**Who needs it and why**
- Makers of small robot arms, hands and classroom robots need a smart serial bus servo: one powered joint that takes commands over a shared cable and reports its angle.
- Customers build chains of these joints, so each servo is also payload for the one before it.

**What it must do**
- Peak torque 0.6 N m at 12 V, for starts and catches.
- Carry 0.4 kg on a 35 mm lever continuously.
- At least 800 degrees a second unloaded.
- Free play at the output under 1 degree.
- Know its output angle at power-up, without a homing move.
- Mass under 25 g without cables.

**What it must fit**
- Fork links, 26 mm between their inner faces, that grip the servo at both ends of the output axis. Each arm has six 2 mm thread-forming screws on a 10.5 mm circle.
- A frame with four 2 mm thread-forming screws on 16 x 30 mm. The output axis is centred across the width, 7.5 mm inside the nearer pair.
- Body no more than 22 mm wide and 38 mm long.
- Our three-wire leads with JST PH plugs, 2.0 mm pitch, one in and one out. The chain carries up to 2 A.
- With plugs in, a flat link 14 mm wide, with its end rounded about the axis, swings at least 60 degrees each way from straight.

**Where it works**
- Indoors, in household dust, with no water.

**Volume, cost and making**
- 50,000 a year.
- Works cost at or below 14 US dollars.
- We have our own moulding shop, toolroom and assembly line. Regular suppliers cover machining, castings, pressings, sheet metal, powder metal, gear cutting, heat treatment, springs, motors, magnets and populated circuit boards.

## Design

**Motor and ratio**

The holding load is 0.4 × 9.81 × 0.035 = 0.137 N m. The peak is 0.6 N m, and 800 degrees a second is 133 rpm. I start from a frameless brushless motor, 10.5 mm across with a 4 mm stack. Wound for 3,800 rpm per volt, it gives 3.4 mN m at 1.4 A while cold. At 120 °C the copper's resistance is up by 39%, though, and even at 342:1, the most that its speed allows, 12 V would leave 0.49 N m with hot magnets. So it is wound with fewer turns of thicker wire, for 4,600 rpm per volt and 2.8 mN m at 1.4 A. Its 5.85 ohms become 8.13 at 120 °C, and 1.4 A then takes 11.4 V.

With 65% through the gears and a tenth off for hot magnets, the peak needs a ratio of at least 0.6 / (0.0028 × 0.65 × 0.9) = 366. The speed allows at most 55,200 / 133 = 415. I settle on 371.60, in four spur stages: 8:43, 9:44, 9:35 and 11:40.

Three stages would save a gear, but each would then need about 7.2:1. An 11-tooth last pinion at module 0.3 would drive a 79-tooth wheel, 23.7 mm across, and the body may be only 22 mm wide.

**Filling 26 mm between the fork's arms**

The tidy layout puts motor, gears and output on one axis. I add it up from the rear arm. The free-running disc, the board and the sensors take 9.9 mm, and the motor can's body takes 7.7 mm. The front output bearing must start at 20.3 mm to leave room for the cover and the horn. That leaves 2.7 mm for the whole reduction, and the last wheel alone needs a 3.3 mm face. So the motor goes beside the output, 17.3 mm away on a parallel axis.

The four centre distances (5.1, 5.3, 5.5 and 7.65 mm) add up to 23.55 mm, so the train zigzags across the case. It also steps in depth: the output wheel lies at 12.8 to 16.1 mm, and the other three wheels lie between 16.5 and 21.0 mm, with 0.4 mm from each wheel to the next. The third wheel passes the output shaft with about 0.25 mm to spare.

The parallel axes help the sensing too. An encoder on the rotor alone can't tell which of 372 turns it is in, so power-up without homing needs a second one on the output. Both shafts end in a magnet at the same depth, so one board carries both chips, each with a 0.6 mm gap.

**Teeth, shafts and seats**

With a cold motor the peak reaches 0.68 N m, and the output wheel sees 0.68 / 0.006 = 113 N at its teeth. Over a 3.3 mm face at module 0.3, with a form factor of about 0.3, that is some 380 MPa at the root. Acetal wheels would be cheapest, but this is many times what they bear. The gears are therefore case-hardened 16MnCr5.

The cost aim decides how they are made. Each intermediate wheel, its pinion and its shaft are one metal injection moulding with ground journals, so nothing is pressed together or cut tooth by tooth. The output wheel is also moulded, but its teeth are hobbed. Its errors reach the link undivided, while those of the other wheels are divided by 3.6 or more.

Cost also puts the three intermediate gears in sintered bronze bushes instead of six miniature ball bearings. The worst is the third gear's rear bush, with up to 101 N. Over 2.5 × 2.2 mm that is 18 MPa on the plastic seat. The output shaft gets two 5 x 8 x 2 ball bearings, because it carries the link. The rear one takes about 83 N from the teeth at peak, and its static rating has to be confirmed with the supplier.

The case is three mouldings in PA6-GF30. I estimate these at 7 g. Aluminium has twice the density and would take the servo past 25 g, and it would cost machining time on every piece. Moulding alone won't hold gear centres when a mesh has 0.02 mm of backlash, so the bearing and bush seats are bored after moulding. Two dowels, whose holes are cut along with the seats, line up the gear cover with the middle case.

**The motor as a closed unit**

The can is turned aluminium, 12 mm across. A moulded end cap holds the rear rotor bearing and is pressed in, and the can's rim is rolled over it. A wave washer before the front bearing takes up the end play. The finished motor is bonded into the middle case from the rear. Five rigid terminals, three for the phases and two for a thermistor in the winding, stand out of the end cap and enter a socket on the board. There is no loose wire inside.

**Two discs and two plugs**

The horn is a 14 mm disc on 17 spline teeth. An eighteenth is left out, so it fits only at its zero. The peak puts up to 0.68 / 0.00225 = 302 N on the spline, or about 18 MPa over 17 teeth 0.4 mm deep and 2.5 mm long. Glass-filled nylon takes that, as it breaks at about 100 MPa even when moist, and the spline comes free with the moulding. On the other side a matching idler runs on an acetal cap.

The plugs are the awkward neighbours. The PH sockets are 6 mm high, and a mated plug stands about 8 mm above the board. That is 1.6 mm above the idler's face, so a flat link must stop before it reaches one. I put the sockets at the case's sides, beyond the idler. The first corner a link meets is 5.5 mm across and 5.25 mm along from the axis. The rounded end of a 14 mm link passes inside that corner, and the link's edge reaches it at about 66 degrees.

The panel over the motor lies 0.4 mm below the idler's face, so a link can pass over it when the plugs are out. The deck under the idler lies deeper, and a 37-degree ramp between the sockets joins the two and carries the status light's window.

**Putting it together**

1. The motor goes in from the rear.
2. From the front come the rear output bearing, bushes, dowels and output gear, then the third, second and first gears, greased.
3. The gear cover goes on. The dowels enter before any journal reaches its bush.
4. The horn is pressed on while the shaft's bare rear end stands on an anvil, so the force passes no balls. Its screw follows.
5. From the rear come the magnet holder with its magnet, then the board, guided onto the motor's terminals by two posts and held by two screws.
6. The rear cover closes the case. Four 16 mm screws from the front pass through both other mouldings and thread 3 mm into it.
7. The idler, its cap and its screw go on last.

For service, the case screws are reachable beside the bare horn. With them out, the rear cover lifts off the board, but the gear cover is loose too and must be held in place, or the gear train opens.

**Against the brief**

- **Peak 0.6 N m:** met by calculation while cold, but not shown hot. On 1.4 A the servo gives 2.8 × 371.60 × 0.65 = 676 mN m, and hot magnets leave about 0.61 N m. That is less than 2% over, and the 65% is a guess: it has to be measured, and under 64% the motor or the ratio must change. At 1.4 A the winding also leaves just 0.6 V for the bridge and leads at 120 °C, and nothing at 140 °C. The processor must hold the current to 1.4 A, as 12 V would drive 12 / 5.85 = 2.1 A through a cold winding. At 120 °C the peak puts 1.4² × 8.13 = 16 W into 0.5 g of copper, about 82 K a second. The processor therefore allows it for half a second at most, and ends it once the winding reaches 140 °C, which from 120 °C takes a quarter of a second. It then folds the current back to the steady one until the winding is at 120 °C again. How long a hot winding bears the peak has to be tested.
- **0.4 kg at 35 mm:** to be tested. It needs 0.137 N m. I estimate 0.17 N m steady, if the case sheds 1.2 W.
- **Speed:** not shown yet. The sum gives about 890 degrees a second without drag. 800 takes 10.8 V, which leaves 1.2 V, or about 0.2 A, for the drag of grease and bearings; that has to be tested.
- **Play:** to be tested. I estimate 0.65 degrees, half of it in the teeth. Scatter in the moulded wheels can take up to half of a mesh's backlash.
- **Angle at power-up:** met, by the output encoder.
- **Mass:** met by calculation, 22 g. The case's mouldings weigh about 7 g, the gears and shafts 6 g, the rest of the motor 3 g and everything else 5 g. I allow 1 g more for the board's small parts, solder and grease.
- **Fork, frame and leads:** met. The discs' faces are 26 mm apart, and the holes lie on the given patterns.
- **Body:** met, 20 x 34 mm.
- **Swing:** met, 66 degrees each way. Going further needs a wider fork, on spacers that clear the plugs and their leads.
- **Chain current:** met without margin, as the sockets are rated at 2 A. One servo's peak takes 1.4 A, so two at once exceed the limit and the host must stagger them.
- **Dust:** to be tested. The seams are stepped, but the socket pockets are open and the output bearings have no shields.
- **Cost:** not costed. Suppliers' quotes and our own moulding and assembly have to be added up against the 14 dollars, at 50,000 a year, before release. The moulded case, moulded gears and bronze bushes serve it, and the two relays on the board add to it.

**No clutch and no brake**

Two hazards stay open. There is no clutch, so a full-speed blow against a hard stop can damage teeth. The tooth load in such a blow must be worked out, and if it is too high, a slip clutch must go in. There is no brake, so an arm can sink when the supply is cut, and the buyer has yet to say whether it may. With the motor spinning freely it would drop, so two relays that close without power then short the motor's phases, and the arm comes down slowly; its speed with 0.4 kg has to be tested. Each relay has 10 ohms in series, which hold the surge of a cut at full speed to about 12 / (5.85 + 10) = 0.76 A. They sit on the board's rear face, in the free room under the panel.

design.py (build123d, millimetres) builds the pieces and their assembly, and ends with product, the parts list, where each made piece names the folder of its shop programs. Its other words: bodies: what moves as one, the first standing still; joins: how the copies of a body hold; joints: a tree, each at 0 in the pose drawn; flexible: thin and springy; couples: gears, screws, belts and cables; cables: drawn only; order: each copy with the way it comes from, and how far; show: about six seconds of the product at work; set: formed after fitting; yearly: how many are made in a year; spec: the ratings, loads, sizes and flows of such a product; drives: what moves each axis; tools: tool points with their payload. Part 1 of 2:

FILE: design.py
"""The case's own frame: the origin lies on the output axis in the plane of the idler's face, x runs across the case
y along it toward the motor, and z is the depth from the idler's face toward the horn."""
import math

from build123d import *


# Case
WIDTH, LENGTH = 20, 34
AXIS_TO_END = 9.5
MIDDLE_Y = LENGTH / 2 - AXIS_TO_END
CORNER, EDGE = 0.8, 0.4  # chamfers of the corners and of the faces' rims
MOUNT_PATTERN, MOUNT_HOLE = (16, 30), 1.7  # pilot holes for 2 mm thread-forming screws
DRAFT = 0.6  # of the side walls, which are polished; only the faces, the ramp and the chamfers are grained
WALL, RIB, FILLET, FLOOR_FILLET = 1.0, 0.8, 0.5, 0.3
SKIRT, SKIRT_HIGH, SLIP = 0.45, 0.7, 0.1  # stepped seams and their play a side
LEAD_IN, BREAK, CLEAR = 0.3, 0.1, 0.1  # chamfers of seats and of small edges, room between pieces
FINE_LEAD_IN = 0.2  # where a wall or journal is too thin for the full one
GLUE, BOND = 0.03, 0.12  # play on a diameter for epoxy good to 180 C, in metal seats and in moulded ones
GRIP, MOULDED_GRIP = 0.02, 0.06  # interference on a diameter, in bored plastic seats and in moulded ones
CORING_D, CORING_PLACES = 1.4, [(7.8, 17.2), (5.6, 22.4)]  # blind holes on each side of the motor chamber, which even out the walls

# Depths
PANEL_Z, DECK_Z = 0.4, 3.0  # the idler stands proud of the panel, so that a link passes over it
BOARD_Z, BOARD_THICK = 6.4, 0.8
REAR_JOINT_Z = BOARD_Z + BOARD_THICK
FLOOR_Z = 11.5  # floor of the room for the board's parts
FRONT_JOINT_Z = 18.6
FRONT_SEAM_Z = FRONT_JOINT_Z - SKIRT_HIGH
REAR_RIM_Z, FRONT_RIM_Z = BOARD_Z + CLEAR, FRONT_SEAM_Z + CLEAR  # the skirts end short, so the screws clamp the corner blocks
FRONT_Z, DEPTH = 23.0, 26.0  # gear cover's face and horn's face
FRONT_INSET = (FRONT_SEAM_Z - REAR_RIM_Z) * math.tan(math.radians(DRAFT))

# Rear face
POCKET_Y, POCKET_LONG = 9.2, 8.2
DECK_END, PANEL_START = POCKET_Y - POCKET_LONG / 2, POCKET_Y + POCKET_LONG / 2
BRIDGE_WIDE = 10.6  # leaves 0.2 to each socket
KEY_NOTCH, KEY_NOTCH_R = (0.4, 2.4), 0.1  # clears the plug's key
TONGUE_R = 8.7
RAMP_ANGLE = 37
WINDOW, WINDOW_Y = (5.0, 2.0), 10.1
WINDOW_FOOT_Z, WINDOW_EAR = 5.3, (1.0, 1.5)
KEEL_Z = 5.7  # underside of the step between tongue and ramp

# Case screws, from the front
SCREW_PATTERN = (15.2, 23.8)
SCREW_D, SCREW_LONG, SCREW_HEAD, SCREW_CROSS = 1.4, 16, (2.5, 0.8), (1.4, 0.35)
SCREW_PILOT, SCREW_CLEAR, SCREW_SINK = 1.2, 1.6, 2.8
SCREW_SEAT_Z, PILOT_FLOOR = 20.2, 0.7
SCREW_BOSS_R = 1.7

# Dowels that hold the gear cover's seats in line with the middle case's
DOWEL_D, DOWEL_LONG, DOWEL_Z, DOWEL_END_ROOM = 2, 6, 15.6, 0.5

# Idler and horn
DISC_D, DISC_EDGE = 14, 0.25
DISC_HOLES, DISC_CIRCLE = 6, 10.5
IDLER_ANGLE = 2.4
IDLER_RECESS = 7.3
CAP_D = 6.9
CENTRE_SCREW_D, CENTRE_HEAD, CENTRE_CROSS = 2.0, (3.8, 0.9), (2.2, 0.5)
IDLER_SCREW_FLANGE, HORN_SCREW_FLANGE, FLANGE_THICK = 5.0, 6.0, 0.25  # washer heads
CAP_Z = CENTRE_HEAD[1] + 2 * CLEAR  # the screw lies under the idler's face
IDLER_PLAY = 0.1  # at each end of its hub
IDLER_BOSS_D, IDLER_BOSS_FLAT, IDLER_BOSS_END_Z, IDLER_PILOT = 4.2, 1.8, 6.1, 1.7
CAP_SLEEVE_D, IDLER_BORE, CENTRE_CLEAR = 5.8, 6.0, 2.2
IDLER_HUB_D, DISH_D, DISH_Z = 7.6, 8.2, 4.6  # the hub runs on into a dish in the deck
IDLER_SCREW_LONG, HORN_SCREW_LONG = 4.5, 4  # the idler's ends inside its boss, clear of the board
DISC_GAP, HORN_HUB_D, HORN_RECESS, HORN_GRIP = 0.3, 6.9, 6.4, 0.03  # a light press on the spline, and the screw holds the horn
INDEX_MARK = (0.8, 0.2)  # a dot at the horn's zero

# Bus sockets: JST PH, B3B-PH-K, three contacts at 2.0 pitch
SOCKET = (4.5, 7.9, 6.0)
SOCKET_ROW_X, SOCKET_ROW_IN = 7.2, 1.7  # the row of contacts, from the middle and from the keyed wall
SOCKET_PITCH, SOCKET_WALL, SOCKET_FLOOR = 2.0, 0.5, 1.6
SOCKET_KEY, SOCKET_SLOT, SOCKET_RIB = 2.2, 1.3, (0.35, 0.4)
CONTACT, CONTACT_HIGH, CONTACT_TAIL, CONTACT_HOLE = 0.5, 5.0, 3.4, 0.75

# Greased gear train, from the motor on: module, pinion's teeth, wheel's teeth, pinion's profile shift
STAGES = [(0.2, 8, 43, 0.55), (0.2, 9, 44, 0.5), (0.25, 9, 35, 0.5), (0.3, 11, 40, 0.4)]
PRESSURE_ANGLE = 20
PINION_ADDENDUM, WHEEL_ADDENDUM, DEDENDUM, RACK_TIP_R = 0.9, 0.95, 1.25, 0.38  # in modules; the wheels' short tips clear the pinions' roots
BACKLASH = [0.06, 0.03, 0.02, 0.02]  # off each wheel's teeth, most where the motor's fits set the centres; with the journals' play, 0.65 degrees at the output
CENTRES = [module * (pinion + wheel) / 2 for module, pinion, wheel, _ in STAGES]
RATIOS = [wheel / pinion for _, pinion, wheel, _ in STAGES]
MOTOR_Y, THIRD_GEAR_ANGLE, SECOND_GEAR_ANGLE = 17.3, 57, 160
# Compound gears, first to third: each is one piece with its shaft, whose ground journals run in two bushes
GEAR_DEPTHS = [(18.8, 20.3, 21.0), (16.4, 18.9, 19.9), (12.7, 16.5, 18.5)]  # the pinion's end, the wheel's rear face, its front face
NECKS_D = [1.4, 1.6, 1.8]  # the shafts between teeth and journals; their shoulders bear on the bushes
BUSHES = [(1.0, 2.0, 1.0), (1.2, 2.2, 1.2), (1.5, 2.5, 2.2)]  # bore, outside, length
BUSH_FACES_Z = [(FRONT_JOINT_Z, 21.3), (16.2, 21.3), (12.5, 20.3)]  # of the rear bush and of the front one, toward the gear
JOURNAL_PLAY, END_PLAY, BUSH_EDGE = 0.015, 0.08, 0.05  # on the diameter; at each shoulder; the bushes' chamfer
JOURNAL_SHORT = END_PLAY + BUSH_EDGE  # of a blind bush's far end, so that the shoulder bears first
JOURNALS_PAST = [-JOURNAL_SHORT, LEAD_IN, LEAD_IN]  # how far the rear journals reach past their bushes; the first ends before the motor's can

# Output gear
OUTPUT_BEARING = (5, 8, 2, 0.8, 13)  # MR85: bore, outside, width, ball, balls
REAR_BEARING_Z, FRONT_BEARING_Z, BEARING_LIP_D, BEARING_GRIP = 10.4, 20.3, 7.2, 0.05
OUTPUT_REAR_Z, OUTPUT_FRONT_Z = 10.3, 25.0
HORN_SEAT_Z = OUTPUT_FRONT_Z + CLEAR  # the screw's head draws the horn down, and stays off the shaft's end
OUTPUT_FLOAT = 0.05  # at the rear shoulder; the horn's screw clamps the front inner ring to the other
OUTPUT_WHEEL_Z, OUTPUT_WHEEL_WIDE, OUTPUT_SHOULDER_D, OUTPUT_HUB_D = 12.8, 3.3, 5.7, 5.9
GEAR_RIM, GEAR_WEB = 0.9, 1.1  # under the teeth of the cored wheel
SPLINE_TEETH, SPLINE_D, SPLINE_ROOT = 18, 4.9, 4.1  # one tooth is left out, so that the horn fits only at its zero
OUTPUT_BORE, OUTPUT_BORE_FLAT, OUTPUT_BORE_DEEP = 3.2, 1.2, 8.5
OUTPUT_TAP_DRILL, OUTPUT_THREAD_DEEP = 1.6, 4.8

# Encoders
CHIP, SENSOR_GAP = (3, 3, 0.9), 0.6  # QFN-16
OUTPUT_MAGNET_D, ROTOR_MAGNET_D, MAGNET_THICK, MAGNET_BORE = 3, 4, 1, 1
MAGNET_Z = REAR_JOINT_Z + CHIP[2] + SENSOR_GAP
HOLDER_D, HOLDER_PEG, MAGNET_PROUD = 4.8, 3.0, 0.2  # narrower than the bearing's bore, so it takes no end load

# Motor
CAN_D, CAN_Z, CAN_FRONT_Z, CAN_FRONT_WALL = 12, 9.9, FRONT_JOINT_Z - WALL, 0.6
CAN_MOUTH_D, CAN_BORE, CAN_STEP_D = 11.2, 10.5, 10
CHAMBER_D = CAN_D + BOND
CAN_NOSE_D, CAN_NOSE_Z, ROTOR_LIP_D = 5.6, 19.9, 3.0
CAN_PIP_D, CAN_PIP_R, CAN_PIP_HIGH = 1.0, 4.1, 0.5
CAN_NOTCH, KEY_ANGLE = (1.5, 1.7), 90  # in the rim, for the keys of the terminal ring and the end cap
END_CAP_THICK, END_CAP_SHAFT_HOLE, END_CAP_RELIEF = 1.0, 1.8, (3.3, 0.2)
RIM_ROLL, RIM_HIGH = 0.3, 0.4  # how far the can's rim is rolled in over the end cap's bevel, and on what height
SEAT_RIBS, SEAT_RIB_WIDE = 6, 0.15  # crush ribs round the rear bearing
REAR_ROTOR_BEARING, FRONT_ROTOR_BEARING = (1.5, 4, 1.2, 0.6, 7), (1.5, 4, 2, 0.6, 7)  # 681X and 681XZZ
ROTOR_BEARING_Z, SHIELD_THICK = (10.7, 17.2), 0.1
WAVE_WASHER, WAVE_WASHER_HIGH = (3.0, 3.9, 0.05), 0.3  # bore, outside, strip; as fitted
STACK_Z, STACK = 12.1, 4
SLOTS, STATOR_BORE, STATOR_YOKE, STATOR_TOOTH, STATOR_SHOE, SLOT_MOUTH = 9, 5.8, 0.7, 1.0, 0.3, 0.5
COIL_R, COIL_DEEP, COIL_BUILD = 3.3, 1.0, 0.65
POLES, ROTOR_D, ROTOR_CORE_D, ROTOR_HUB_D, POLE_GAP = 6, 5.4, 3.8, 2.1, 0.4
FIRST_TOOTH_ANGLE, STAR_LINK = 270, 0.4
ROTOR_SHAFT_Z, ROTOR_SHAFT_END_Z = 8.8, 21.3
PINION_Z = ROTOR_BEARING_Z[1] + FRONT_ROTOR_BEARING[2]
REAR_JOURNAL_PLAY, REAR_JOURNAL_END_Z = 0.01, STACK_Z  # the rear bearing slides on, up to the rotor's hub
TERMINAL_RING = (6.0, 10.2, 0.4)  # bore, outside, thickness
TERMINALS, TERMINAL_PITCH, TERMINAL_ROW, TERMINAL, TERMINAL_HOLE, TERMINAL_END_Z = 5, 1.27, 3.7, 0.4, 0.65, 7.7
THERMISTOR = (0.5, 1.0, 0.5)
MOTOR_SOCKET = (6.6, 1.8, 2.2)

# Board
BOARD_PLAY = 0.15
LEDGE_PATTERN, LEDGE_WIDE = (15.2, 11.2), 1.8  # beside the sockets, which a hand pushes
POST_D, POST_LONG, POST_HOLE, POST_SEAT_D = 1.2, 2.2, 1.3, 1.25  # the posts guide the board onto the motor's terminals, and locate the rear cover
POST_BOSS = (3.4, 2.6)  # in the rear cover, in the corner of two walls
BOARD_SCREW_PATTERN, BOARD_SCREW_LONG, BOARD_BOSS_D = (14.4, 13.0), 4, 2.8
RELAY, RELAY_X, RELAY_Y = (4, 4.5, 2.1), 2.8, 19  # SOP-4, on the rear face under the panel


def polar(radius, angle, about=(0, 0)):
    return about[0] + radius * math.cos(math.radians(angle)), about[1] + radius * math.sin(math.radians(angle))


def heading(a, b):
    return math.degrees(math.atan2(b[1] - a[1], b[0] - a[0]))


def apex(a, b, from_a, from_b):
    """The point at these distances from a and b, to the left of the way from a to b."""
    base = math.dist(a, b)
    return polar(from_a, heading(a, b) + math.degrees(math.acos((from_a**2 + base**2 - from_b**2) / (2 * from_a * base))), a)


def pattern(size, middle_y):
    return [(i * size[0] / 2, middle_y + j * size[1] / 2) for i in (-1, 1) for j in (-1, 1)]


OUTPUT_AT, MOTOR_AT = (0, 0), (0, MOTOR_Y)
THIRD_AT = polar(CENTRES[3], THIRD_GEAR_ANGLE)
SECOND_AT = polar(CENTRES[2], SECOND_GEAR_ANGLE, THIRD_AT)
FIRST_AT = apex(SECOND_AT, MOTOR_AT, CENTRES[1], CENTRES[0])
GEARS_AT = [FIRST_AT, SECOND_AT, THIRD_AT]
MOUNTS_AT, SCREWS_AT = pattern(MOUNT_PATTERN, MIDDLE_Y), pattern(SCREW_PATTERN, MIDDLE_Y)
POSTS_AT = DOWELS_AT = pattern(LEDGE_PATTERN, POCKET_Y)[::3]  # on one diagonal, at the rear and at the front
BOARD_SCREWS_AT = pattern(BOARD_SCREW_PATTERN, POCKET_Y)[1:3]  # on the other
CONTACTS_AT = [(side * SOCKET_ROW_X, POCKET_Y + k * SOCKET_PITCH) for side in (1, -1) for k in (-1, 0, 1)]
TERMINALS_X = [(k - TERMINALS // 2) * TERMINAL_PITCH for k in range(TERMINALS)]
MOTOR_SOCKET_AT = (0, MOTOR_Y - TERMINAL_ROW)
COIL_END_Z = STACK_Z - COIL_BUILD
RAMP_SLOPE = math.tan(math.radians(RAMP_ANGLE))
RAMP_THICK = WALL / math.cos(math.radians(RAMP_ANGLE))  # measured along z
CAP_SEAT_Z = CAP_Z + RIB
HORN_Z = FRONT_BEARING_Z + OUTPUT_BEARING[2]
UP = (Align.CENTER, Align.CENTER, Align.MIN)


def rear_end_z(k):
    """Where the shaft of compound gear k begins."""
    return BUSH_FACES_Z[k][0] - BUSHES[k][2] - JOURNALS_PAST[k]


def rear_relief_z(k):
    return rear_end_z(k) - 2 * CLEAR


def mesh_angles():
    """How far the rotor, the three compound gears and the output stand turned, so that each tooth faces a gap."""
    axes, angles = [MOTOR_AT, *GEARS_AT, OUTPUT_AT], [0]
    for k in (3, 2, 1, 0):
        _, pinion, wheel, _ = STAGES[k]
        way = heading(axes[k + 1], axes[k])
        angles.insert(0, (way + 180 - (180 - wheel * (way - angles[0])) / pinion) % (360 / pinion))
    return angles


# Sketches that several features share

def forward(sketch, z):
    """The sketch at depth z, facing the horn."""
    return (Pos(0, 0, z) * sketch).faces()


def rearward(sketch, z):
    """The sketch at depth z, facing the rear."""
    return [-face for face in forward(sketch, z)]


def drafted(sketch, wide_z, narrow_z):
    """The sketch as a prism that narrows by the draft from one depth to the other."""
    with BuildPart() as prism:
        extrude(forward(sketch, wide_z), narrow_z - wide_z)
        sides = [face for face in prism.faces() if abs(face.normal_at().Z) < 0.5]
        draft(sides, Plane((0, 0, wide_z), z_dir=(0, 0, narrow_z - wide_z)), DRAFT)
    return prism.part


def hollow(sketch, mouth_z, floor_z):
    """A drafted room with a fillet round its floor."""
    with BuildPart() as room:
        add(drafted(sketch, mouth_z, floor_z))
        fillet(room.edges().filter_by_position(Axis.Z, floor_z - SLIP, floor_z + SLIP), FLOOR_FILLET)
    return room.part


def circles(diameter, *places):
    with BuildSketch() as sketch:
        with Locations(*places or [(0, 0)]):
            Circle(diameter / 2)
    return sketch.sketch


def band(wide, y0, y1):
    with BuildSketch() as sketch:
        with Locations((0, (y0 + y1) / 2)):
            Rectangle(wide, y1 - y0)
    return sketch.sketch


def link(a, b, wide):
    with BuildSketch() as sketch:
        with Locations(((a[0] + b[0]) / 2, (a[1] + b[1]) / 2)):
            SlotCenterToCenter(math.dist(a, b), wide, rotation=heading(a, b))
    return sketch.sketch


def turned(*corners):
    """A half section through (diameter, z) corners, to revolve about Z."""
    with BuildSketch(Plane.XZ) as sketch:
        Polygon(*[(d / 2, z) for d, z in corners], align=None)
    return sketch.sketch


def case_outline(inset=0.0, y0=-LENGTH, y1=LENGTH):
    with BuildSketch() as sketch:
        with Locations((0, MIDDLE_Y)):
            Rectangle(WIDTH - 2 * inset, LENGTH - 2 * inset)
        chamfer(sketch.vertices(), CORNER - inset * (2 - math.sqrt(2)))
        add(band(2 * WIDTH, y0, y1), mode=Mode.INTERSECT)
    return sketch.sketch


def room_outline(inset=0.0, y0=-LENGTH, y1=LENGTH):
    """The inside of the case, between the four corner blocks that hold the screws and mounting holes."""
    reach = WIDTH / 2
    with BuildSketch() as sketch:
        with Locations((0, MIDDLE_Y)):
            Rectangle(WIDTH - 2 * (WALL + inset), LENGTH - 2 * (WALL + inset))
            with GridLocations(SCREW_PATTERN[0] + reach, SCREW_PATTERN[1] + reach, 2, 2):
                RectangleRounded(reach + 2 * (SCREW_BOSS_R + inset), reach + 2 * (SCREW_BOSS_R + inset), SCREW_BOSS_R + inset, mode=Mode.SUBTRACT)
        on_walls = [v for v in sketch.vertices() if abs(v.X) > WIDTH / 2 - WALL - inset - SLIP or abs(v.Y - MIDDLE_Y) > LENGTH / 2 - WALL - inset - SLIP]
        fillet(on_walls, FILLET)
        add(band(2 * WIDTH, y0, y1), mode=Mode.INTERSECT)
    return sketch.sketch


def ramp_section(below=0.0, foot=BOARD_Z):
    """Side view of what lies under the ramp and the panel, from that far below their faces down to the foot."""
    top = min(below, WALL)
    knee, end = PANEL_START + (below - top) / RAMP_SLOPE, PANEL_START + 2 * WALL
    with BuildSketch(Plane.YZ) as sketch:
        Polygon((knee, PANEL_Z + top), (end, PANEL_Z + top), (end, foot), (knee - (foot - PANEL_Z - top) / RAMP_SLOPE, foot), align=None)
    return sketch.sketch


def bridge_outline():
    with BuildSketch() as sketch:
        add(band(BRIDGE_WIDE, DECK_END - WALL, PANEL_START + WALL))
        with Locations((0, POCKET_Y)):
            with GridLocations(BRIDGE_WIDE, 0, 2, 1):
                RectangleRounded(2 * KEY_NOTCH[0], KEY_NOTCH[1], KEY_NOTCH_R, mode=Mode.SUBTRACT)
    return sketch.sketch


def window_outline(play=0.0):
    return band(WINDOW[0] + 2 * play, WINDOW_Y - WINDOW[1] / 2 - play, WINDOW_Y + WINDOW[1] / 2 + play)


def well_outline():
    """The gear well, which lies beside the motor chamber and round the seats of the two dowels."""
    seat = DOWEL_D + 2 * RIB
    (left_x, left_y), (right_x, right_y) = DOWELS_AT
    with BuildSketch() as sketch:
        add(room_outline(FRONT_INSET, y1=MOTOR_Y - 2 * WALL))
        add(circles(CHAMBER_D + 2 * RIB, MOTOR_AT), mode=Mode.SUBTRACT)
        add(link((left_x, left_y), (-WIDTH, left_y), seat), mode=Mode.SUBTRACT)
        with Locations((0, right_y - seat / 2)):
            Rectangle(WIDTH, WIDTH, align=(Align.MIN, Align.MIN), mode=Mode.SUBTRACT)
        fillet([v for v in sketch.vertices() if v.Y > POCKET_Y or v.Y > 0 and v.X < left_x - SLIP], FILLET)
    return sketch.sketch


def to_wall(at, wide, inset=WALL):
    """A boss that runs on into the nearer side wall."""
    with BuildSketch() as sketch:
        add(link(at, (math.copysign(WIDTH, at[0]), at[1]), wide))
        add(case_outline(inset - FILLET / 2), mode=Mode.INTERSECT)
    return sketch.sketch


def gear_outline(module, teeth, shift, addendum, thinned):
    """Involute teeth with the full, rounded roots that the basic rack generates, the first one on +x."""
    alpha, pitch, step = math.radians(PRESSURE_ANGLE), module * teeth / 2, 360 / teeth
    base, tip, corner = pitch * math.cos(alpha), pitch + module * (shift + addendum), module * RACK_TIP_R
    half_tooth = (module * (math.pi / 2 + 2 * shift * math.tan(alpha)) - thinned) / (2 * pitch) + math.tan(alpha) - alpha
    # the middle of the rack's rounded corner: inside the pitch line, and beside the middle of the gap
    deep = module * (DEDENDUM - shift) - corner
    aside = module * (math.pi / 4 - DEDENDUM * math.tan(alpha)) - corner * (1 - math.sin(alpha)) / math.cos(alpha) + thinned / 2

    def root(normal):
        rolled = deep / math.tan(normal)
        x, y = rolled + corner * math.cos(normal), pitch - deep - corner * math.sin(normal)
        return math.hypot(x, y), step / 2 - math.degrees(math.atan2(x, y) - (rolled - aside) / pitch)

    def involute(roll):
        return base * math.hypot(1, roll), math.degrees(half_tooth - roll + math.atan(roll))

    first, last = (math.sqrt((radius / base) ** 2 - 1) for radius in (root(alpha)[0], tip))
    flank = [involute(first + (last - first) * math.sqrt(k / 4)) for k in range(5)]
    rounding = [(root(math.pi / 2)[0], step / 2), root(2 * alpha), flank[0]]
    edges = []
    for middle in (k * step for k in range(teeth)):
        for side in (-1, 1):
            edges.append(Edge.make_three_point_arc(*[polar(r, middle + side * a) for r, a in rounding]))
            edges.append(Edge.make_spline([Vector(polar(r, middle + side * a)) for r, a in flank]))
        edges.append(Edge.make_three_point_arc(*[polar(tip, middle + side * flank[-1][1]) for side in (-1, 0, 1)]))
    face = Face(Wire(edges))
    return Sketch([face if face.normal_at().Z > 0 else -face])


def pinion_outline(stage):
    module, teeth, _, shift = STAGES[stage]
    return gear_outline(module, teeth, shift, PINION_ADDENDUM, 0)


def wheel_outline(stage):
    module, _, teeth, shift = STAGES[stage]
    return gear_outline(module, teeth, -shift, WHEEL_ADDENDUM, BACKLASH[stage])


def pinion_tip_d(stage):
    module, teeth, _, shift = STAGES[stage]
    return module * (teeth + 2 * (shift + PINION_ADDENDUM))


def wheel_tip_d(stage):
    module, _, teeth, shift = STAGES[stage]
    return module * (teeth + 2 * (WHEEL_ADDENDUM - shift))


def wheel_root_d(stage):
    module, _, teeth, shift = STAGES[stage]
    return module * (teeth - 2 * (shift + DEDENDUM))


def spline_outline(play=0.0):
    """The tooth on -y is left out."""
    step = 360 / SPLINE_TEETH
    corners = [polar((d + play) / 2, (k + share) * step - 90) for k in range(1, SPLINE_TEETH)
               for d, share in ((SPLINE_ROOT, -0.4), (SPLINE_D, -0.1), (SPLINE_D, 0.1), (SPLINE_ROOT, 0.4))]
    with BuildSketch() as sketch:
        Polygon(*corners, polar((SPLINE_ROOT + play) / 2, -90), align=None)
    return sketch.sketch


def keyed_outline(diameter, flat, play=0.0):
    """A round with one flat, that far from its axis."""
    with BuildSketch() as sketch:
        Circle((diameter + play) / 2)
        with Locations((flat + play / 2, 0)):
            Rectangle(diameter, diameter, align=(Align.MIN, Align.CENTER), mode=Mode.SUBTRACT)
    return sketch.sketch


def key_outline():
    """The key that lies in the notch of the motor's can."""
    return Rot(0, 0, KEY_ANGLE - 90) * band(CAN_NOTCH[0] - CLEAR, CAN_STEP_D / 2 - FILLET, CAN_D / 2 - 2 * CLEAR)


def disc_holes_at():
    return [polar(DISC_CIRCLE / 2, 90 + k * 360 / DISC_HOLES) for k in range(DISC_HOLES)]


def disc_holes():
    return circles(MOUNT_HOLE, *disc_holes_at())


def mouth(at, diameter, z, inward, size=LEAD_IN):
    """The cone that chamfers a hole's mouth at depth z; inward is 1 if the hole runs toward the horn."""
    return Solid.make_cone(diameter / 2 + size, diameter / 2, size, Plane((*at, z), z_dir=(0, 0, inward)))


def edge_off(diameter, z, inward, size):
    """The ring that chamfers the tips of teeth at depth z; inward is 1 if the teeth run toward the horn."""
    with BuildPart() as ring:
        revolve(turned((diameter - 2 * size, z), (diameter + 2 * size, z), (diameter + 2 * size, z + 2 * inward * size)), Axis.Z)
    return ring.part


# Case

def make_rear_cover():
    aisle = BRIDGE_WIDE - 2 * (KEY_NOTCH[0] + RIB)
    with BuildPart() as bridge:
        extrude(ramp_section(), WIDTH / 2, both=True)
        revolve(turned((0, DECK_Z), (2 * (TONGUE_R - EDGE), DECK_Z), (2 * TONGUE_R, DECK_Z + EDGE), (2 * TONGUE_R, BOARD_Z), (0, BOARD_Z)), Axis.Z)
        add(drafted(bridge_outline(), BOARD_Z, -WALL), mode=Mode.INTERSECT)
    with BuildPart() as room_under_bridge:
        extrude(ramp_section(RAMP_THICK), WIDTH / 2, both=True)
        extrude(rearward(circles(2 * (TONGUE_R - WALL)), BOARD_Z), BOARD_Z - DECK_Z - WALL)
        extrude(rearward(band(WIDTH, 0, PANEL_START), BOARD_Z), BOARD_Z - KEEL_Z)
        extrude(rearward(band(aisle, DECK_END - 2 * WALL, PANEL_START + 2 * WALL), BOARD_Z), BOARD_Z, taper=DRAFT, mode=Mode.INTERSECT)
    with BuildPart() as cover:
        # panel and deck, each with its chamfered rim, and the bridge between the socket pockets
        for y0, y1, top in ((PANEL_START, LENGTH, PANEL_Z), (-LENGTH, DECK_END, DECK_Z)):
            extrude(rearward(case_outline(0, y0, y1), BOARD_Z), BOARD_Z - top, taper=DRAFT)
            chamfer(cover.edges().filter_by_position(Axis.Z, top - SLIP, top + SLIP).filter_by(Plane.XY), EDGE)
            extrude(forward(case_outline(SKIRT + SLIP, y0, y1), BOARD_Z), BOARD_THICK)
        add(bridge.part)
        # hollow side, with a seat for each of the middle case's posts; the board lies inside the spigot, clear of the walls
        add(hollow(room_outline(y0=PANEL_START + RIB), BOARD_Z, PANEL_Z + WALL), mode=Mode.SUBTRACT)
        add(hollow(room_outline(y1=DECK_END - RIB), BOARD_Z, DECK_Z + WALL), mode=Mode.SUBTRACT)
        add(room_under_bridge.part, mode=Mode.SUBTRACT)
        for x, y in POSTS_AT:
            face_z = DECK_Z if y < DECK_END else PANEL_Z
            with BuildSketch(Plane.XY.offset(face_z + WALL / 2)):
                with Locations((x, y)):
                    RectangleRounded(*POST_BOSS, FILLET)
            extrude(amount=BOARD_Z - face_z - WALL / 2, taper=DRAFT)
            extrude(rearward(circles(POST_SEAT_D, (x, y)), BOARD_Z), BOARD_Z - face_z - WALL, taper=DRAFT / 2, mode=Mode.SUBTRACT)
            add(mouth((x, y), POST_SEAT_D, BOARD_Z - CLEAR, -1, FINE_LEAD_IN), mode=Mode.SUBTRACT)
        extrude(forward(room_outline(), BOARD_Z - CLEAR), BOARD_THICK + CLEAR, mode=Mode.SUBTRACT)
        extrude(rearward(window_outline(SLIP), KEEL_Z), KEEL_Z, mode=Mode.SUBTRACT)
        # dish for the idler's hub, and the boss, with a flat that keeps the cap, and so the screw, from turning
        extrude(forward(circles(DISH_D + 2 * RIB), DECK_Z + WALL / 2), DISH_Z + RIB - DECK_Z - WALL / 2, taper=DRAFT)
        extrude(forward(circles(DISH_D), DECK_Z), DISH_Z - DECK_Z, taper=DRAFT, mode=Mode.SUBTRACT)
        extrude(forward(keyed_outline(IDLER_BOSS_D, IDLER_BOSS_FLAT), CAP_SEAT_Z), DISH_Z - CAP_SEAT_Z)
        chamfer(cover.edges().filter_by_position(Axis.Z, CAP_SEAT_Z - SLIP, CAP_SEAT_Z + SLIP).filter_by(lambda e: e.center().Y < DECK_END), FINE_LEAD_IN)
        extrude(forward(circles(IDLER_BOSS_D), DISH_Z), IDLER_BOSS_END_Z - DISH_Z)
        extrude(forward(circles(IDLER_PILOT), 0), BOARD_Z, mode=Mode.SUBTRACT)
        # mounting holes with broken edges, and blind pilots for the case screws
        extrude(forward(circles(MOUNT_HOLE, *MOUNTS_AT), 0), REAR_JOINT_Z, mode=Mode.SUBTRACT)
        for mount, at in zip(MOUNTS_AT, SCREWS_AT):
            face_z = DECK_Z if at[1] < DECK_END else PANEL_Z
            add(mouth(mount, MOUNT_HOLE, face_z, 1, BREAK), mode=Mode.SUBTRACT)
            extrude(rearward(circles(SCREW_PILOT, at), REAR_JOINT_Z), REAR_JOINT_Z - face_z - PILOT_FLOOR, mode=Mode.SUBTRACT)
            add(mouth(at, SCREW_PILOT, REAR_JOINT_Z, -1, FINE_LEAD_IN), mode=Mode.SUBTRACT)
    return cover.part


def make_middle_case():
    bearing_d, well_z, chamber_z = OUTPUT_BEARING[1] - BEARING_GRIP, FLOOR_Z + WALL, REAR_JOINT_Z
    second_boss, third_boss = (BUSHES[k][1] + 2 * RIB for k in (1, 2))
    with BuildPart() as case:
        # body, with a skirt at the rear and a spigot at the front
        extrude(forward(case_outline(), REAR_RIM_Z), FRONT_SEAM_Z - REAR_RIM_Z, taper=DRAFT)
        extrude(forward(case_outline(FRONT_INSET + SKIRT + SLIP), FRONT_SEAM_Z), SKIRT_HIGH)
        chamfer(case.edges().group_by(Axis.Z)[-1], FINE_LEAD_IN)
        extrude(forward(case_outline(SKIRT), BOARD_Z), BOARD_THICK, mode=Mode.SUBTRACT)
        # room for the board's parts; the board lies on two ledges with posts and on two screw bosses
        add(hollow(room_outline(), REAR_JOINT_Z, FLOOR_Z), mode=Mode.SUBTRACT)
        for places, wide in ((POSTS_AT, LEDGE_WIDE), (BOARD_SCREWS_AT, BOARD_BOSS_D)):
            for at in places:
                add(drafted(to_wall(at, wide), FLOOR_Z, REAR_JOINT_Z))
        extrude(rearward(circles(POST_D, *POSTS_AT), REAR_JOINT_Z), POST_LONG)
        chamfer(case.edges().group_by(Axis.Z)[0], LEAD_IN)
        for at in BOARD_SCREWS_AT:
            extrude(forward(circles(SCREW_PILOT, at), REAR_JOINT_Z), BOARD_SCREW_LONG, mode=Mode.SUBTRACT)
            add(mouth(at, SCREW_PILOT, REAR_JOINT_Z, 1, BREAK), mode=Mode.SUBTRACT)
        # gear well, with a post for the second gear's rear bush
        add(hollow(well_outline(), FRONT_JOINT_Z, well_z), mode=Mode.SUBTRACT)
        extrude(forward(link(SECOND_AT, MOTOR_AT, second_boss), FLOOR_Z), BUSH_FACES_Z[1][0] - FLOOR_Z, taper=DRAFT)
        # motor chamber, with a pilot for the can's nose and a pip that clocks the can
        chamber_mouth = CHAMBER_D + 2 * (CAN_FRONT_Z - chamber_z) * math.tan(math.radians(DRAFT))
        extrude(forward(circles(chamber_mouth, MOTOR_AT), chamber_z), CAN_FRONT_Z - chamber_z, taper=DRAFT, mode=Mode.SUBTRACT)
        extrude(forward(circles(CAN_NOSE_D, MOTOR_AT), CAN_FRONT_Z), WALL, mode=Mode.SUBTRACT)
        add(mouth(MOTOR_AT, CAN_NOSE_D, CAN_FRONT_Z, 1), mode=Mode.SUBTRACT)
        extrude(rearward(circles(CAN_PIP_D - CLEAR, polar(CAN_PIP_R, KEY_ANGLE, MOTOR_AT)), CAN_FRONT_Z), CAN_PIP_HIGH, taper=2 * DRAFT)
        # seat of the rear output bearing, ribbed to the boss of the third gear's rear bush
        extrude(rearward(circles(bearing_d + 2 * WALL), FLOOR_Z), FLOOR_Z - REAR_BEARING_Z + RIB)
        extrude(rearward(link(OUTPUT_AT, THIRD_AT, third_boss - 2 * FILLET), FLOOR_Z), FLOOR_Z - REAR_BEARING_Z + RIB)
        extrude(rearward(circles(third_boss, THIRD_AT), FLOOR_Z), FLOOR_Z - rear_relief_z(2) + RIB)
        extrude(forward(circles(bearing_d), REAR_BEARING_Z), well_z - REAR_BEARING_Z, mode=Mode.SUBTRACT)
        extrude(forward(circles(BEARING_LIP_D), REAR_JOINT_Z), well_z - REAR_JOINT_Z, mode=Mode.SUBTRACT)
        add(mouth(OUTPUT_AT, bearing_d, well_z, -1, EDGE), mode=Mode.SUBTRACT)
        # seats of the rear bushes, with room for the journals' ends; the first bush stops on the motor's can
        for k, (at, (bore, outside, long), (face_z, _)) in enumerate(zip(GEARS_AT, BUSHES, BUSH_FACES_Z)):
            extrude(rearward(circles(outside - GRIP, at), face_z), long if k else long + CLEAR, mode=Mode.SUBTRACT)
            add(mouth(at, outside - GRIP, face_z, -1, FINE_LEAD_IN), mode=Mode.SUBTRACT)
            if k:
                extrude(rearward(circles(bore + LEAD_IN, at), face_z), face_z - rear_relief_z(k), mode=Mode.SUBTRACT)
        for at in DOWELS_AT:
            extrude(forward(circles(DOWEL_D - GRIP, at), DOWEL_Z), FRONT_JOINT_Z - DOWEL_Z, mode=Mode.SUBTRACT)
            add(mouth(at, DOWEL_D - GRIP, FRONT_JOINT_Z, -1, FINE_LEAD_IN), mode=Mode.SUBTRACT)
        # coring beside the motor chamber and under the dowels
        for at in [*DOWELS_AT, *[(side * x, y) for x, y in CORING_PLACES for side in (-1, 1)]]:
            extrude(rearward(circles(CORING_D, at), FRONT_JOINT_Z), FRONT_JOINT_Z - well_z, taper=DRAFT, mode=Mode.SUBTRACT)
        extrude(forward(circles(MOUNT_HOLE, *MOUNTS_AT), BOARD_Z), FRONT_JOINT_Z - BOARD_Z, mode=Mode.SUBTRACT)
        extrude(forward(circles(SCREW_CLEAR, *SCREWS_AT), BOARD_Z), FRONT_JOINT_Z - BOARD_Z, mode=Mode.SUBTRACT)
    return case.part


def make_gear_cover():
    bearing_d, inside_z = OUTPUT_BEARING[1] - BEARING_GRIP, FRONT_Z - WALL
    with BuildPart() as cover:
        extrude(forward(case_outline(FRONT_INSET), FRONT_RIM_Z), FRONT_Z - FRONT_RIM_Z, taper=DRAFT)
        chamfer(cover.edges().group_by(Axis.Z)[-1], EDGE)
        extrude(forward(case_outline(FRONT_INSET + SKIRT), FRONT_SEAM_Z), SKIRT_HIGH, mode=Mode.SUBTRACT)
        add(hollow(room_outline(FRONT_INSET), FRONT_JOINT_Z, inside_z), mode=Mode.SUBTRACT)
        # the dowels enter their holes before any journal reaches its bush
        for at in DOWELS_AT:
            add(drafted(to_wall(at, DOWEL_D + 2 * RIB, WALL + FRONT_INSET), inside_z, FRONT_JOINT_Z))
            extrude(forward(circles(DOWEL_D, at), FRONT_JOINT_Z), DOWEL_Z + DOWEL_LONG + DOWEL_END_ROOM - FRONT_JOINT_Z, mode=Mode.SUBTRACT)
            add(mouth(at, DOWEL_D, FRONT_JOINT_Z, 1), mode=Mode.SUBTRACT)
        # seat of the front output bearing, ribbed to the boss of the third gear's front bush
        extrude(forward(circles(bearing_d + 2 * WALL), FRONT_BEARING_Z), inside_z - FRONT_BEARING_Z)
        extrude(forward(link(OUTPUT_AT, THIRD_AT, BUSHES[2][1] + 2 * RIB - 2 * FILLET), FRONT_BEARING_Z), inside_z - FRONT_BEARING_Z)
        extrude(forward(circles(bearing_d), FRONT_BEARING_Z), OUTPUT_BEARING[2], mode=Mode.SUBTRACT)
        extrude(forward(circles(BEARING_LIP_D), FRONT_BEARING_Z), FRONT_Z - FRONT_BEARING_Z, mode=Mode.SUBTRACT)
        add(mouth(OUTPUT_AT, bearing_d, FRONT_BEARING_Z, 1, EDGE), mode=Mode.SUBTRACT)
        # a boss for each front bush, clear of the wheel that passes it
        for at, (_, outside, long), (_, face_z) in zip(GEARS_AT, BUSHES, BUSH_FACES_Z):
            extrude(forward(circles(outside + 2 * RIB, at), face_z), inside_z - face_z)
            extrude(forward(circles(outside - GRIP, at), face_z), long, mode=Mode.SUBTRACT)
            add(mouth(at, outside - GRIP, face_z, 1, FINE_LEAD_IN), mode=Mode.SUBTRACT)
        extrude(forward(circles(MOUNT_HOLE, *MOUNTS_AT), FRONT_SEAM_Z), FRONT_Z - FRONT_SEAM_Z, mode=Mode.SUBTRACT)
        extrude(forward(circles(SCREW_CLEAR, *SCREWS_AT), FRONT_SEAM_Z), FRONT_Z - FRONT_SEAM_Z, mode=Mode.SUBTRACT)
        extrude(forward(circles(SCREW_SINK, *SCREWS_AT), SCREW_SEAT_Z), FRONT_Z - SCREW_SEAT_Z, mode=Mode.SUBTRACT)
    return cover.part


def make_light_window():
    top_y = WINDOW_Y + WINDOW[1] / 2
    with BuildPart() as ears:  # bear on the ramp's underside
        extrude(rearward(band(WINDOW[0] + 2 * WINDOW_EAR[0], top_y - WINDOW_EAR[1], top_y), WINDOW_FOOT_Z), WINDOW_FOOT_Z, taper=DRAFT)
        extrude(ramp_section(RAMP_THICK), WIDTH / 2, both=True, mode=Mode.INTERSECT)
    with BuildPart() as window:
        extrude(rearward(window_outline(), WINDOW_FOOT_Z), WINDOW_FOOT_Z, taper=DRAFT)
        extrude(ramp_section(), WIDTH / 2, both=True, mode=Mode.INTERSECT)
        add(ears.part)
    return window.part


# Discs

def make_idler():
    thick, ledge, hub = DECK_Z - DISC_GAP, CAP_SEAT_Z + IDLER_PLAY, DISH_Z - IDLER_PLAY
    with BuildPart() as idler:
        Cylinder(DISC_D / 2, thick, align=UP)
        chamfer(idler.edges().group_by(Axis.Z)[0], DISC_EDGE)
        Cylinder(IDLER_HUB_D / 2, hub, align=UP)
        extrude(circles(IDLER_RECESS), ledge, mode=Mode.SUBTRACT)
        add(mouth(OUTPUT_AT, IDLER_RECESS, 0, 1, FINE_LEAD_IN), mode=Mode.SUBTRACT)
        extrude(circles(IDLER_BORE), hub, mode=Mode.SUBTRACT)
        extrude(disc_holes(), thick, mode=Mode.SUBTRACT)
        add([mouth(at, MOUNT_HOLE, 0, 1, BREAK) for at in disc_holes_at()], mode=Mode.SUBTRACT)
    return idler.part


def make_idler_cap():
    high = DISH_Z - CAP_Z
    with BuildPart() as cap:
        Cylinder(CAP_D / 2, RIB, align=UP)
        Cylinder(CAP_SLEEVE_D / 2, high, align=UP)  # the idler's journal, pressed onto the boss
        chamfer(cap.edges().group_by(Axis.Z)[-1], LEAD_IN)
        extrude(forward(keyed_outline(IDLER_BOSS_D, IDLER_BOSS_FLAT, -MOULDED_GRIP), RIB), high - RIB, mode=Mode.SUBTRACT)
        extrude(circles(CENTRE_CLEAR), RIB, mode=Mode.SUBTRACT)
    return cap.part


def make_horn():
    """The spline runs right through. The hub stands on the front bearing's inner ring, and shields its balls."""
    back, face = FRONT_Z + DISC_GAP - HORN_Z, DEPTH - HORN_Z
    with BuildPart() as horn:
        extrude(forward(circles(DISC_D), back), face - back)
        chamfer(horn.edges().group_by(Axis.Z)[-1], DISC_EDGE)
        extrude(forward(circles(HORN_HUB_D), 2 * CLEAR), back)
        Cylinder(OUTPUT_HUB_D / 2, back, align=UP)
        extrude(spline_outline(-HORN_GRIP), face, mode=Mode.SUBTRACT)
        add(mouth(OUTPUT_AT, SPLINE_ROOT - CLEAR, 0, 1), mode=Mode.SUBTRACT)
        extrude(rearward(circles(HORN_RECESS), face), DEPTH - HORN_SEAT_Z, mode=Mode.SUBTRACT)
        extrude(disc_holes(), face, mode=Mode.SUBTRACT)
        extrude(rearward(circles(INDEX_MARK[0], polar((HORN_RECESS + DISC_CIRCLE - MOUNT_HOLE) / 4, -90)), face), INDEX_MARK[1], mode=Mode.SUBTRACT)
    return horn.part


# Gear train

def journal_spans(k):
    """From where to where the rear journal and the front one run, measured from the pinion's end."""
    start, (rear, front), long = GEAR_DEPTHS[k][0], BUSH_FACES_Z[k], BUSHES[k][2]
    return (rear_end_z(k) - start, rear + END_PLAY - start), (front - END_PLAY - start, front + long - JOURNAL_SHORT - start)


def compound_gear(k):
    """The wheel of stage k and the pinion of stage k + 1 on their shaft; z = 0 is the pinion's end."""
    start, step, end = GEAR_DEPTHS[k]
    (first, rear), (front, last) = journal_spans(k)
    journal, neck = BUSHES[k][0] - JOURNAL_PLAY, NECKS_D[k]
    with BuildPart() as gear:
        extrude(forward(wheel_outline(k), step - start), end - step)
        add(edge_off(wheel_tip_d(k), step - start, 1, BREAK), mode=Mode.SUBTRACT)
        extrude(pinion_outline(k + 1), step - start)
        add(edge_off(pinion_tip_d(k + 1), 0, 1, BREAK), mode=Mode.SUBTRACT)
        revolve(turned((0, first), (journal - 2 * FINE_LEAD_IN, first), (journal, first + FINE_LEAD_IN), (journal, rear), (neck, rear),
                       (neck, front), (journal, front), (journal, last - FINE_LEAD_IN), (journal - 2 * FINE_LEAD_IN, last), (0, last)), Axis.Z)
    return gear.part


def make_first_gear():
    return compound_gear(0)


def make_second_gear():
    return compound_gear(1)


def make_third_gear():
    return compound_gear(2)


def output_gear(teeth):
    """The output's shaft with a wheel of that outline."""
    journal, _, wide = OUTPUT_BEARING[:3]
    long, wheel = OUTPUT_FRONT_Z - OUTPUT_REAR_Z, OUTPUT_WHEEL_Z - OUTPUT_REAR_Z
    rear_shoulder, front_shoulder = REAR_BEARING_Z + wide + OUTPUT_FLOAT - OUTPUT_REAR_Z, FRONT_BEARING_Z - OUTPUT_REAR_Z
    spline, coring = front_shoulder + wide - CLEAR, (OUTPUT_WHEEL_WIDE - GEAR_WEB) / 2
    with BuildPart() as gear:
        extrude(forward(teeth, wheel), OUTPUT_WHEEL_WIDE)
        add(edge_off(wheel_tip_d(3), wheel + OUTPUT_WHEEL_WIDE, -1, BREAK), mode=Mode.SUBTRACT)
        for z in (wheel, wheel + OUTPUT_WHEEL_WIDE - coring):
            extrude(forward(circles(wheel_root_d(3) - 2 * GEAR_RIM), z), coring, mode=Mode.SUBTRACT)
        # shaft: a journal at each end, and drafted shoulders for the inner rings
        revolve(turned((0, 0), (journal - 2 * LEAD_IN, 0), (journal, LEAD_IN), (journal, rear_shoulder), (OUTPUT_SHOULDER_D, rear_shoulder),
                       (OUTPUT_HUB_D, wheel + OUTPUT_WHEEL_WIDE / 2), (OUTPUT_SHOULDER_D, front_shoulder),
                       (journal, front_shoulder), (journal, spline), (0, spline)), Axis.Z)
        extrude(forward(spline_outline(), spline), long - spline)
        add(edge_off(SPLINE_D, long, -1, LEAD_IN), mode=Mode.SUBTRACT)
        extrude(keyed_outline(OUTPUT_BORE, OUTPUT_BORE_FLAT), OUTPUT_BORE_DEEP, mode=Mode.SUBTRACT)
        extrude(circles(OUTPUT_TAP_DRILL), long, mode=Mode.SUBTRACT)
        extrude(rearward(circles(CENTRE_SCREW_D), long), OUTPUT_THREAD_DEEP, mode=Mode.SUBTRACT)  # M2
    return gear.part


def make_output_gear():
    return output_gear(wheel_outline(3))


def make_magnet_holder():
    cup = OUTPUT_REAR_Z - MAGNET_Z - MAGNET_PROUD
    with BuildPart() as holder:
        extrude(forward(keyed_outline(OUTPUT_BORE, OUTPUT_BORE_FLAT, -BOND), cup), HOLDER_PEG)
        chamfer(holder.edges().group_by(Axis.Z)[-1], LEAD_IN)
        Cylinder(HOLDER_D / 2, cup, align=UP)
        extrude(circles(OUTPUT_MAGNET_D + BOND), MAGNET_THICK - MAGNET_PROUD, mode=Mode.SUBTRACT)
    return holder.part


def bush(k):
    bore, outside, long = BUSHES[k]
    with BuildPart() as sleeve:
        Cylinder(outside / 2, long, align=UP)
        extrude(circles(bore), long, mode=Mode.SUBTRACT)
        chamfer(sleeve.edges().filter_by(GeomType.CIRCLE), BUSH_EDGE)
    return sleeve.part


def make_first_bush():
    return bush(0)


def make_second_bush():
    return bush(1)


def make_third_bush():
    return bush(2)


def make_dowel():
    with BuildPart() as pin:
        Cylinder(DOWEL_D / 2, DOWEL_LONG, align=UP)
        chamfer(pin.edges().filter_by(GeomType.CIRCLE), FINE_LEAD_IN)
    return pin.part


# Motor

def motor_can(rolled):
    """The can with its rim as turned, or rolled in."""
    front, nose = CAN_FRONT_Z - CAN_Z, CAN_NOSE_Z - CAN_Z
    shoulder, floor, seat = STACK_Z + STACK - CAN_Z, front - CAN_FRONT_WALL, PINION_Z + WAVE_WASHER_HIGH - CAN_Z
    with BuildPart() as can:
        Cylinder(CAN_D / 2, front, align=UP)
        chamfer(can.edges().group_by(Axis.Z)[-1], FINE_LEAD_IN)
        Cylinder((CAN_NOSE_D - GLUE) / 2, nose, align=UP)
        chamfer(can.edges().group_by(Axis.Z)[-1], LEAD_IN)
        # steps for the end cap, the stator, the coils, and the front bearing, which slides before its wave washer
        for diameter, deep in ((CAN_MOUTH_D, END_CAP_THICK), (CAN_BORE, shoulder), (CAN_STEP_D, floor), (FRONT_ROTOR_BEARING[1], seat), (ROTOR_LIP_D, nose)):
            extrude(circles(diameter), deep, mode=Mode.SUBTRACT)
        if rolled:
            Cylinder(CAN_D / 2, RIM_HIGH, align=UP, mode=Mode.SUBTRACT)
            revolve(turned((CAN_MOUTH_D - 2 * RIM_ROLL, 0), (CAN_D - 2 * RIM_ROLL, 0), (CAN_D, RIM_HIGH), (CAN_MOUTH_D, RIM_HIGH)), Axis.Z)
        else:
            add(mouth(OUTPUT_AT, CAN_MOUTH_D, 0, 1, BREAK), mode=Mode.SUBTRACT)
        add(mouth(OUTPUT_AT, CAN_BORE, END_CAP_THICK, 1, BREAK), mode=Mode.SUBTRACT)
        add(mouth(OUTPUT_AT, FRONT_ROTOR_BEARING[1], floor, 1, FINE_LEAD_IN), mode=Mode.SUBTRACT)
        extrude(forward(circles(CAN_PIP_D, polar(CAN_PIP_R, KEY_ANGLE)), floor), CAN_FRONT_WALL, mode=Mode.SUBTRACT)
        extrude(link((0, 0), polar(CAN_D, KEY_ANGLE), CAN_NOTCH[0]), CAN_NOTCH[1], mode=Mode.SUBTRACT)
    return can.part


def make_motor_can():
    return motor_can(rolled=True)


def make_motor_end_cap():
    """Pressed into the can up to its step, and held by the rolled rim. It holds the rear bearing on crush ribs, against a lip that closes round the shaft."""
    _, outside, wide = REAR_ROTOR_BEARING[:3]
    seat = ROTOR_BEARING_Z[0] - CAN_Z
    rim, high, terminals = CAN_MOUTH_D + MOULDED_GRIP, seat + wide - CLEAR, [(x, -TERMINAL_ROW) for x in TERMINALS_X]
    with BuildPart() as cap:
        revolve(turned((0, 0), (rim - 2 * RIM_ROLL, 0), (rim, RIM_HIGH), (rim, END_CAP_THICK), (0, END_CAP_THICK)), Axis.Z)
        chamfer(cap.edges().group_by(Axis.Z)[-1], BREAK)
        extrude(forward(key_outline(), RIM_HIGH), END_CAP_THICK - BREAK - RIM_HIGH)
        Cylinder(CAN_NOSE_D / 2, high, align=UP)
        with BuildSketch(Plane.XY.offset(seat)):
            Circle((outside + CLEAR) / 2)
            with PolarLocations(outside / 2, SEAT_RIBS):
                Rectangle(RIB, SEAT_RIB_WIDE, mode=Mode.SUBTRACT)
            Circle((outside - MOULDED_GRIP) / 2)
        extrude(amount=wide, mode=Mode.SUBTRACT)
        add(mouth(OUTPUT_AT, outside - MOULDED_GRIP, high, -1, FINE_LEAD_IN), mode=Mode.SUBTRACT)
        extrude(rearward(circles(END_CAP_RELIEF[0]), seat), END_CAP_RELIEF[1], mode=Mode.SUBTRACT)
        extrude(circles(END_CAP_SHAFT_HOLE), seat, mode=Mode.SUBTRACT)
        extrude(circles(TERMINAL_HOLE, *terminals), END_CAP_THICK, mode=Mode.SUBTRACT)
        add([mouth(at, TERMINAL_HOLE, END_CAP_THICK, -1, FINE_LEAD_IN) for at in terminals], mode=Mode.SUBTRACT)
    return cap.part

def make_rotor_shaft():
    """A journal for the front bearing and the rotor, a sliding one for the rear bearing, a stub for the sensor magnet, and the motor's pinion, whose teeth stop the front bearing."""
    rear, front, long = MAGNET_Z + MAGNET_THICK - ROTOR_SHAFT_Z, PINION_Z - ROTOR_SHAFT_Z, ROTOR_SHAFT_END_Z - ROTOR_SHAFT_Z
    step = REAR_JOURNAL_END_Z - ROTOR_SHAFT_Z
    with BuildPart() as shaft:
        extrude(forward(circles(FRONT_ROTOR_BEARING[0]), step), front - step)
        extrude(forward(circles(REAR_ROTOR_BEARING[0] - REAR_JOURNAL_PLAY), rear), step - rear)
        chamfer(shaft.edges().group_by(Axis.Z)[0], BREAK)
        Cylinder((MAGNET_BORE - GLUE) / 2, rear, align=UP)
        chamfer(shaft.edges().group_by(Axis.Z)[0], BREAK)
        extrude(forward(pinion_outline(0), front), long - front)
        add(edge_off(pinion_tip_d(0), long, -1, FINE_LEAD_IN), mode=Mode.SUBTRACT)
    return shaft.part


def make_wave_washer():
    """Three waves, drawn at its working height."""
    bore, outside, strip = WAVE_WASHER
    wave = (WAVE_WASHER_HIGH - strip) / 2
    rims = [Edge.make_spline([Vector(*polar(d / 2, a), wave + wave * math.cos(math.radians(3 * a))) for a in range(0, 360, 10)], periodic=True) for d in (bore, outside)]
    with BuildPart() as washer:
        extrude(Face.make_surface_from_curves(*rims), strip, dir=(0, 0, 1))
    return washer.part


def make_motor_stator():
    outside = (CAN_BORE - GLUE) / 2
    with BuildPart() as stator:
        with BuildSketch():
            Circle(outside)
            Circle(outside - STATOR_YOKE, mode=Mode.SUBTRACT)
            Circle(STATOR_BORE / 2 + STATOR_SHOE)
            with PolarLocations(0, SLOTS, FIRST_TOOTH_ANGLE):
                Rectangle(outside - STATOR_YOKE / 2, STATOR_TOOTH, align=(Align.MIN, Align.CENTER))
            Circle(STATOR_BORE / 2, mode=Mode.SUBTRACT)
            with PolarLocations(STATOR_BORE / 2, SLOTS, FIRST_TOOTH_ANGLE + 180 / SLOTS):
                Rectangle(3 * STATOR_SHOE, SLOT_MOUTH, mode=Mode.SUBTRACT)
        extrude(amount=STACK)
    return stator.part


def make_motor_winding():
    """Nine tooth coils in star, linked behind the stack."""
    with BuildPart() as coil:
        with BuildSketch(Plane.YZ.offset(COIL_R)):
            with Locations((0, STACK / 2)):
                RectangleRounded(STATOR_TOOTH + 2 * COIL_BUILD, STACK + 2 * COIL_BUILD, COIL_BUILD)
                Rectangle(STATOR_TOOTH, STACK, mode=Mode.SUBTRACT)
        extrude(amount=COIL_DEEP)
    with BuildPart() as winding:
        with PolarLocations(0, SLOTS, FIRST_TOOTH_ANGLE):
            add(coil.part)
        with BuildSketch(Plane.XY.offset(-CLEAR)):
            Circle(COIL_R + (COIL_DEEP + STAR_LINK) / 2)
            Circle(COIL_R + (COIL_DEEP - STAR_LINK) / 2, mode=Mode.SUBTRACT)
        extrude(amount=-STAR_LINK)
    return winding.part


def make_terminal_ring():
    """It lies on the coils' ends and takes the three phases and the thermistor to the terminals; its key clocks the stator."""
    bore, outside, thick = TERMINAL_RING
    with BuildPart() as ring:
        with BuildSketch():
            Circle(outside / 2)
            add(key_outline())
            Circle(bore / 2, mode=Mode.SUBTRACT)
            with Locations(*[(x, -TERMINAL_ROW) for x in TERMINALS_X]):
                Rectangle(TERMINAL, TERMINAL, mode=Mode.SUBTRACT)
        extrude(amount=thick)
    return ring.part


def make_motor_terminal():
    with BuildPart() as pin:
        Box(TERMINAL, TERMINAL, COIL_END_Z - CLEAR - TERMINAL_END_Z, align=UP)
        chamfer(pin.edges().group_by(Axis.Z)[0], BREAK)
    return pin.part


def make_winding_thermistor():
    """Potted against a coil's end turn."""
    with BuildPart() as chip:
        Box(*THERMISTOR, align=(Align.MIN, Align.CENTER, Align.MIN))
    return chip.part


def make_motor_rotor():
    """Six surface magnets on a core, whose hubs space the two bearings."""
    rear, front = ROTOR_BEARING_Z[0] + REAR_ROTOR_BEARING[2] - STACK_Z, ROTOR_BEARING_Z[1] - STACK_Z
    with BuildPart() as rotor:
        with BuildSketch():
            Circle(ROTOR_D / 2)
            with PolarLocations(ROTOR_CORE_D / 2, POLES):
                Rectangle(ROTOR_D / 2, POLE_GAP, align=(Align.MIN, Align.CENTER), mode=Mode.SUBTRACT)
        extrude(amount=STACK)
        extrude(forward(circles(ROTOR_HUB_D), rear), front - rear)
        extrude(forward(circles(REAR_ROTOR_BEARING[0] + GLUE), rear), front - rear, mode=Mode.SUBTRACT)
    return rotor.part


# Board and bought parts

def make_control_board():
    with BuildPart() as board:
        with BuildSketch():
            add(room_outline(BOARD_PLAY))
            for diameter, places in ((POST_HOLE, POSTS_AT), (CONTACT_HOLE, CONTACTS_AT), (SCREW_CLEAR, BOARD_SCREWS_AT)):
                add(circles(diameter, *places), mode=Mode.SUBTRACT)
        extrude(amount=BOARD_THICK)
    return board.part


def make_encoder_chip():
    with BuildPart() as chip:
        Box(*CHIP, align=UP)
    return chip.part


def make_rotor_encoder_chip():
    return make_encoder_chip()


def make_brake_relay():
    with BuildPart() as relay:
        Box(*RELAY, align=UP)
    return relay.part


def make_motor_socket():
    with BuildPart() as socket:
        Box(*MOTOR_SOCKET, align=UP)
        with BuildSketch(Plane.XY.offset(2 * CLEAR)):
            with Locations(*[(x, 0) for x in TERMINALS_X]):
                Rectangle(TERMINAL, TERMINAL)
        extrude(amount=MOTOR_SOCKET[2], mode=Mode.SUBTRACT)
        chamfer([edge for wire in socket.faces().sort_by(Axis.Z)[-1].inner_wires() for edge in wire.edges()], LEAD_IN)
    return socket.part


def make_bus_socket():
    """The origin lies under the middle contact; the mouth looks to -z and the keyed wall to -x."""
    deep, long, high = SOCKET
    middle, inside = deep / 2 - SOCKET_ROW_IN, high - SOCKET_FLOOR
    with BuildPart() as socket:
        with BuildSketch():
            with Locations((middle, 0)):
                Rectangle(deep, long)
        extrude(amount=-high)
        with BuildSketch(Plane.XY.offset(-high)):
            with Locations((middle, 0)):
                Rectangle(deep - 2 * SOCKET_WALL, long - 2 * SOCKET_WALL)
            with Locations((-SOCKET_ROW_IN, 0)):
                Rectangle(3 * SOCKET_WALL, SOCKET_KEY)
            with Locations((deep - SOCKET_ROW_IN - SOCKET_WALL, 0)):
                with GridLocations(0, SOCKET_PITCH, 1, 2):
                    Rectangle(2 * SOCKET_RIB[0], SOCKET_RIB[1], mode=Mode.SUBTRACT)
        extrude(amount=inside, mode=Mode.SUBTRACT)
        with Locations((0, 0, -high)):
            Box(SOCKET_SLOT, long, inside / 2, align=UP, mode=Mode.SUBTRACT)
        with Locations((SOCKET_SLOT / 2, 0, -high)):
            Box(SOCKET_WALL, long, inside + SOCKET_WALL, align=UP, mode=Mode.SUBTRACT)
        with Locations((0, 0, -high)):
            with GridLocations(0, SOCKET_PITCH, 1, 3):
                Box(CONTACT, CONTACT, high, align=UP, mode=Mode.SUBTRACT)
    return socket.part


def make_socket_contact():
    with BuildPart() as contact:
        with Locations((0, 0, -CONTACT_HIGH)):
            Box(CONTACT, CONTACT, CONTACT_HIGH + CONTACT_TAIL, align=UP)
        chamfer(contact.edges().filter_by(Plane.XY), BREAK)
    return contact.part


def make_output_magnet():
    with BuildPart() as magnet:
        Cylinder(OUTPUT_MAGNET_D / 2, MAGNET_THICK, align=UP)
    return magnet.part


def make_rotor_magnet():
    with BuildPart() as magnet:
        Cylinder(ROTOR_MAGNET_D / 2, MAGNET_THICK, align=UP)
        extrude(circles(MAGNET_BORE), MAGNET_THICK, mode=Mode.SUBTRACT)
    return magnet.part


def inner_ring(bore, outside, wide, ball, balls):
    track = (bore + outside) / 4
    with BuildPart() as ring:
        Cylinder(track - 0.35 * ball, wide, align=UP)
        extrude(circles(bore), wide, mode=Mode.SUBTRACT)
        with Locations((0, 0, wide / 2)):
            Torus(track, 0.52 * ball, mode=Mode.SUBTRACT)
    return ring.part


def outer_ring(bore, outside, wide, ball, balls):
    track = (bore + outside) / 4
    with BuildPart() as ring:
        Cylinder(outside / 2, wide, align=UP)
        extrude(circles(2 * track + 0.7 * ball), wide, mode=Mode.SUBTRACT)
        with Locations((0, 0, wide / 2)):
            with PolarLocations(track, balls, 180 / balls):
                Sphere(ball / 2, rotation=(0, 0, 180))
    return ring.part


def make_output_bearing_inner():
    return inner_ring(*OUTPUT_BEARING)


def make_output_bearing_outer():
    return outer_ring(*OUTPUT_BEARING)


def make_rotor_bearing_inner():
    return inner_ring(*REAR_ROTOR_BEARING)


def make_rotor_bearing_outer():
    return outer_ring(*REAR_ROTOR_BEARING)
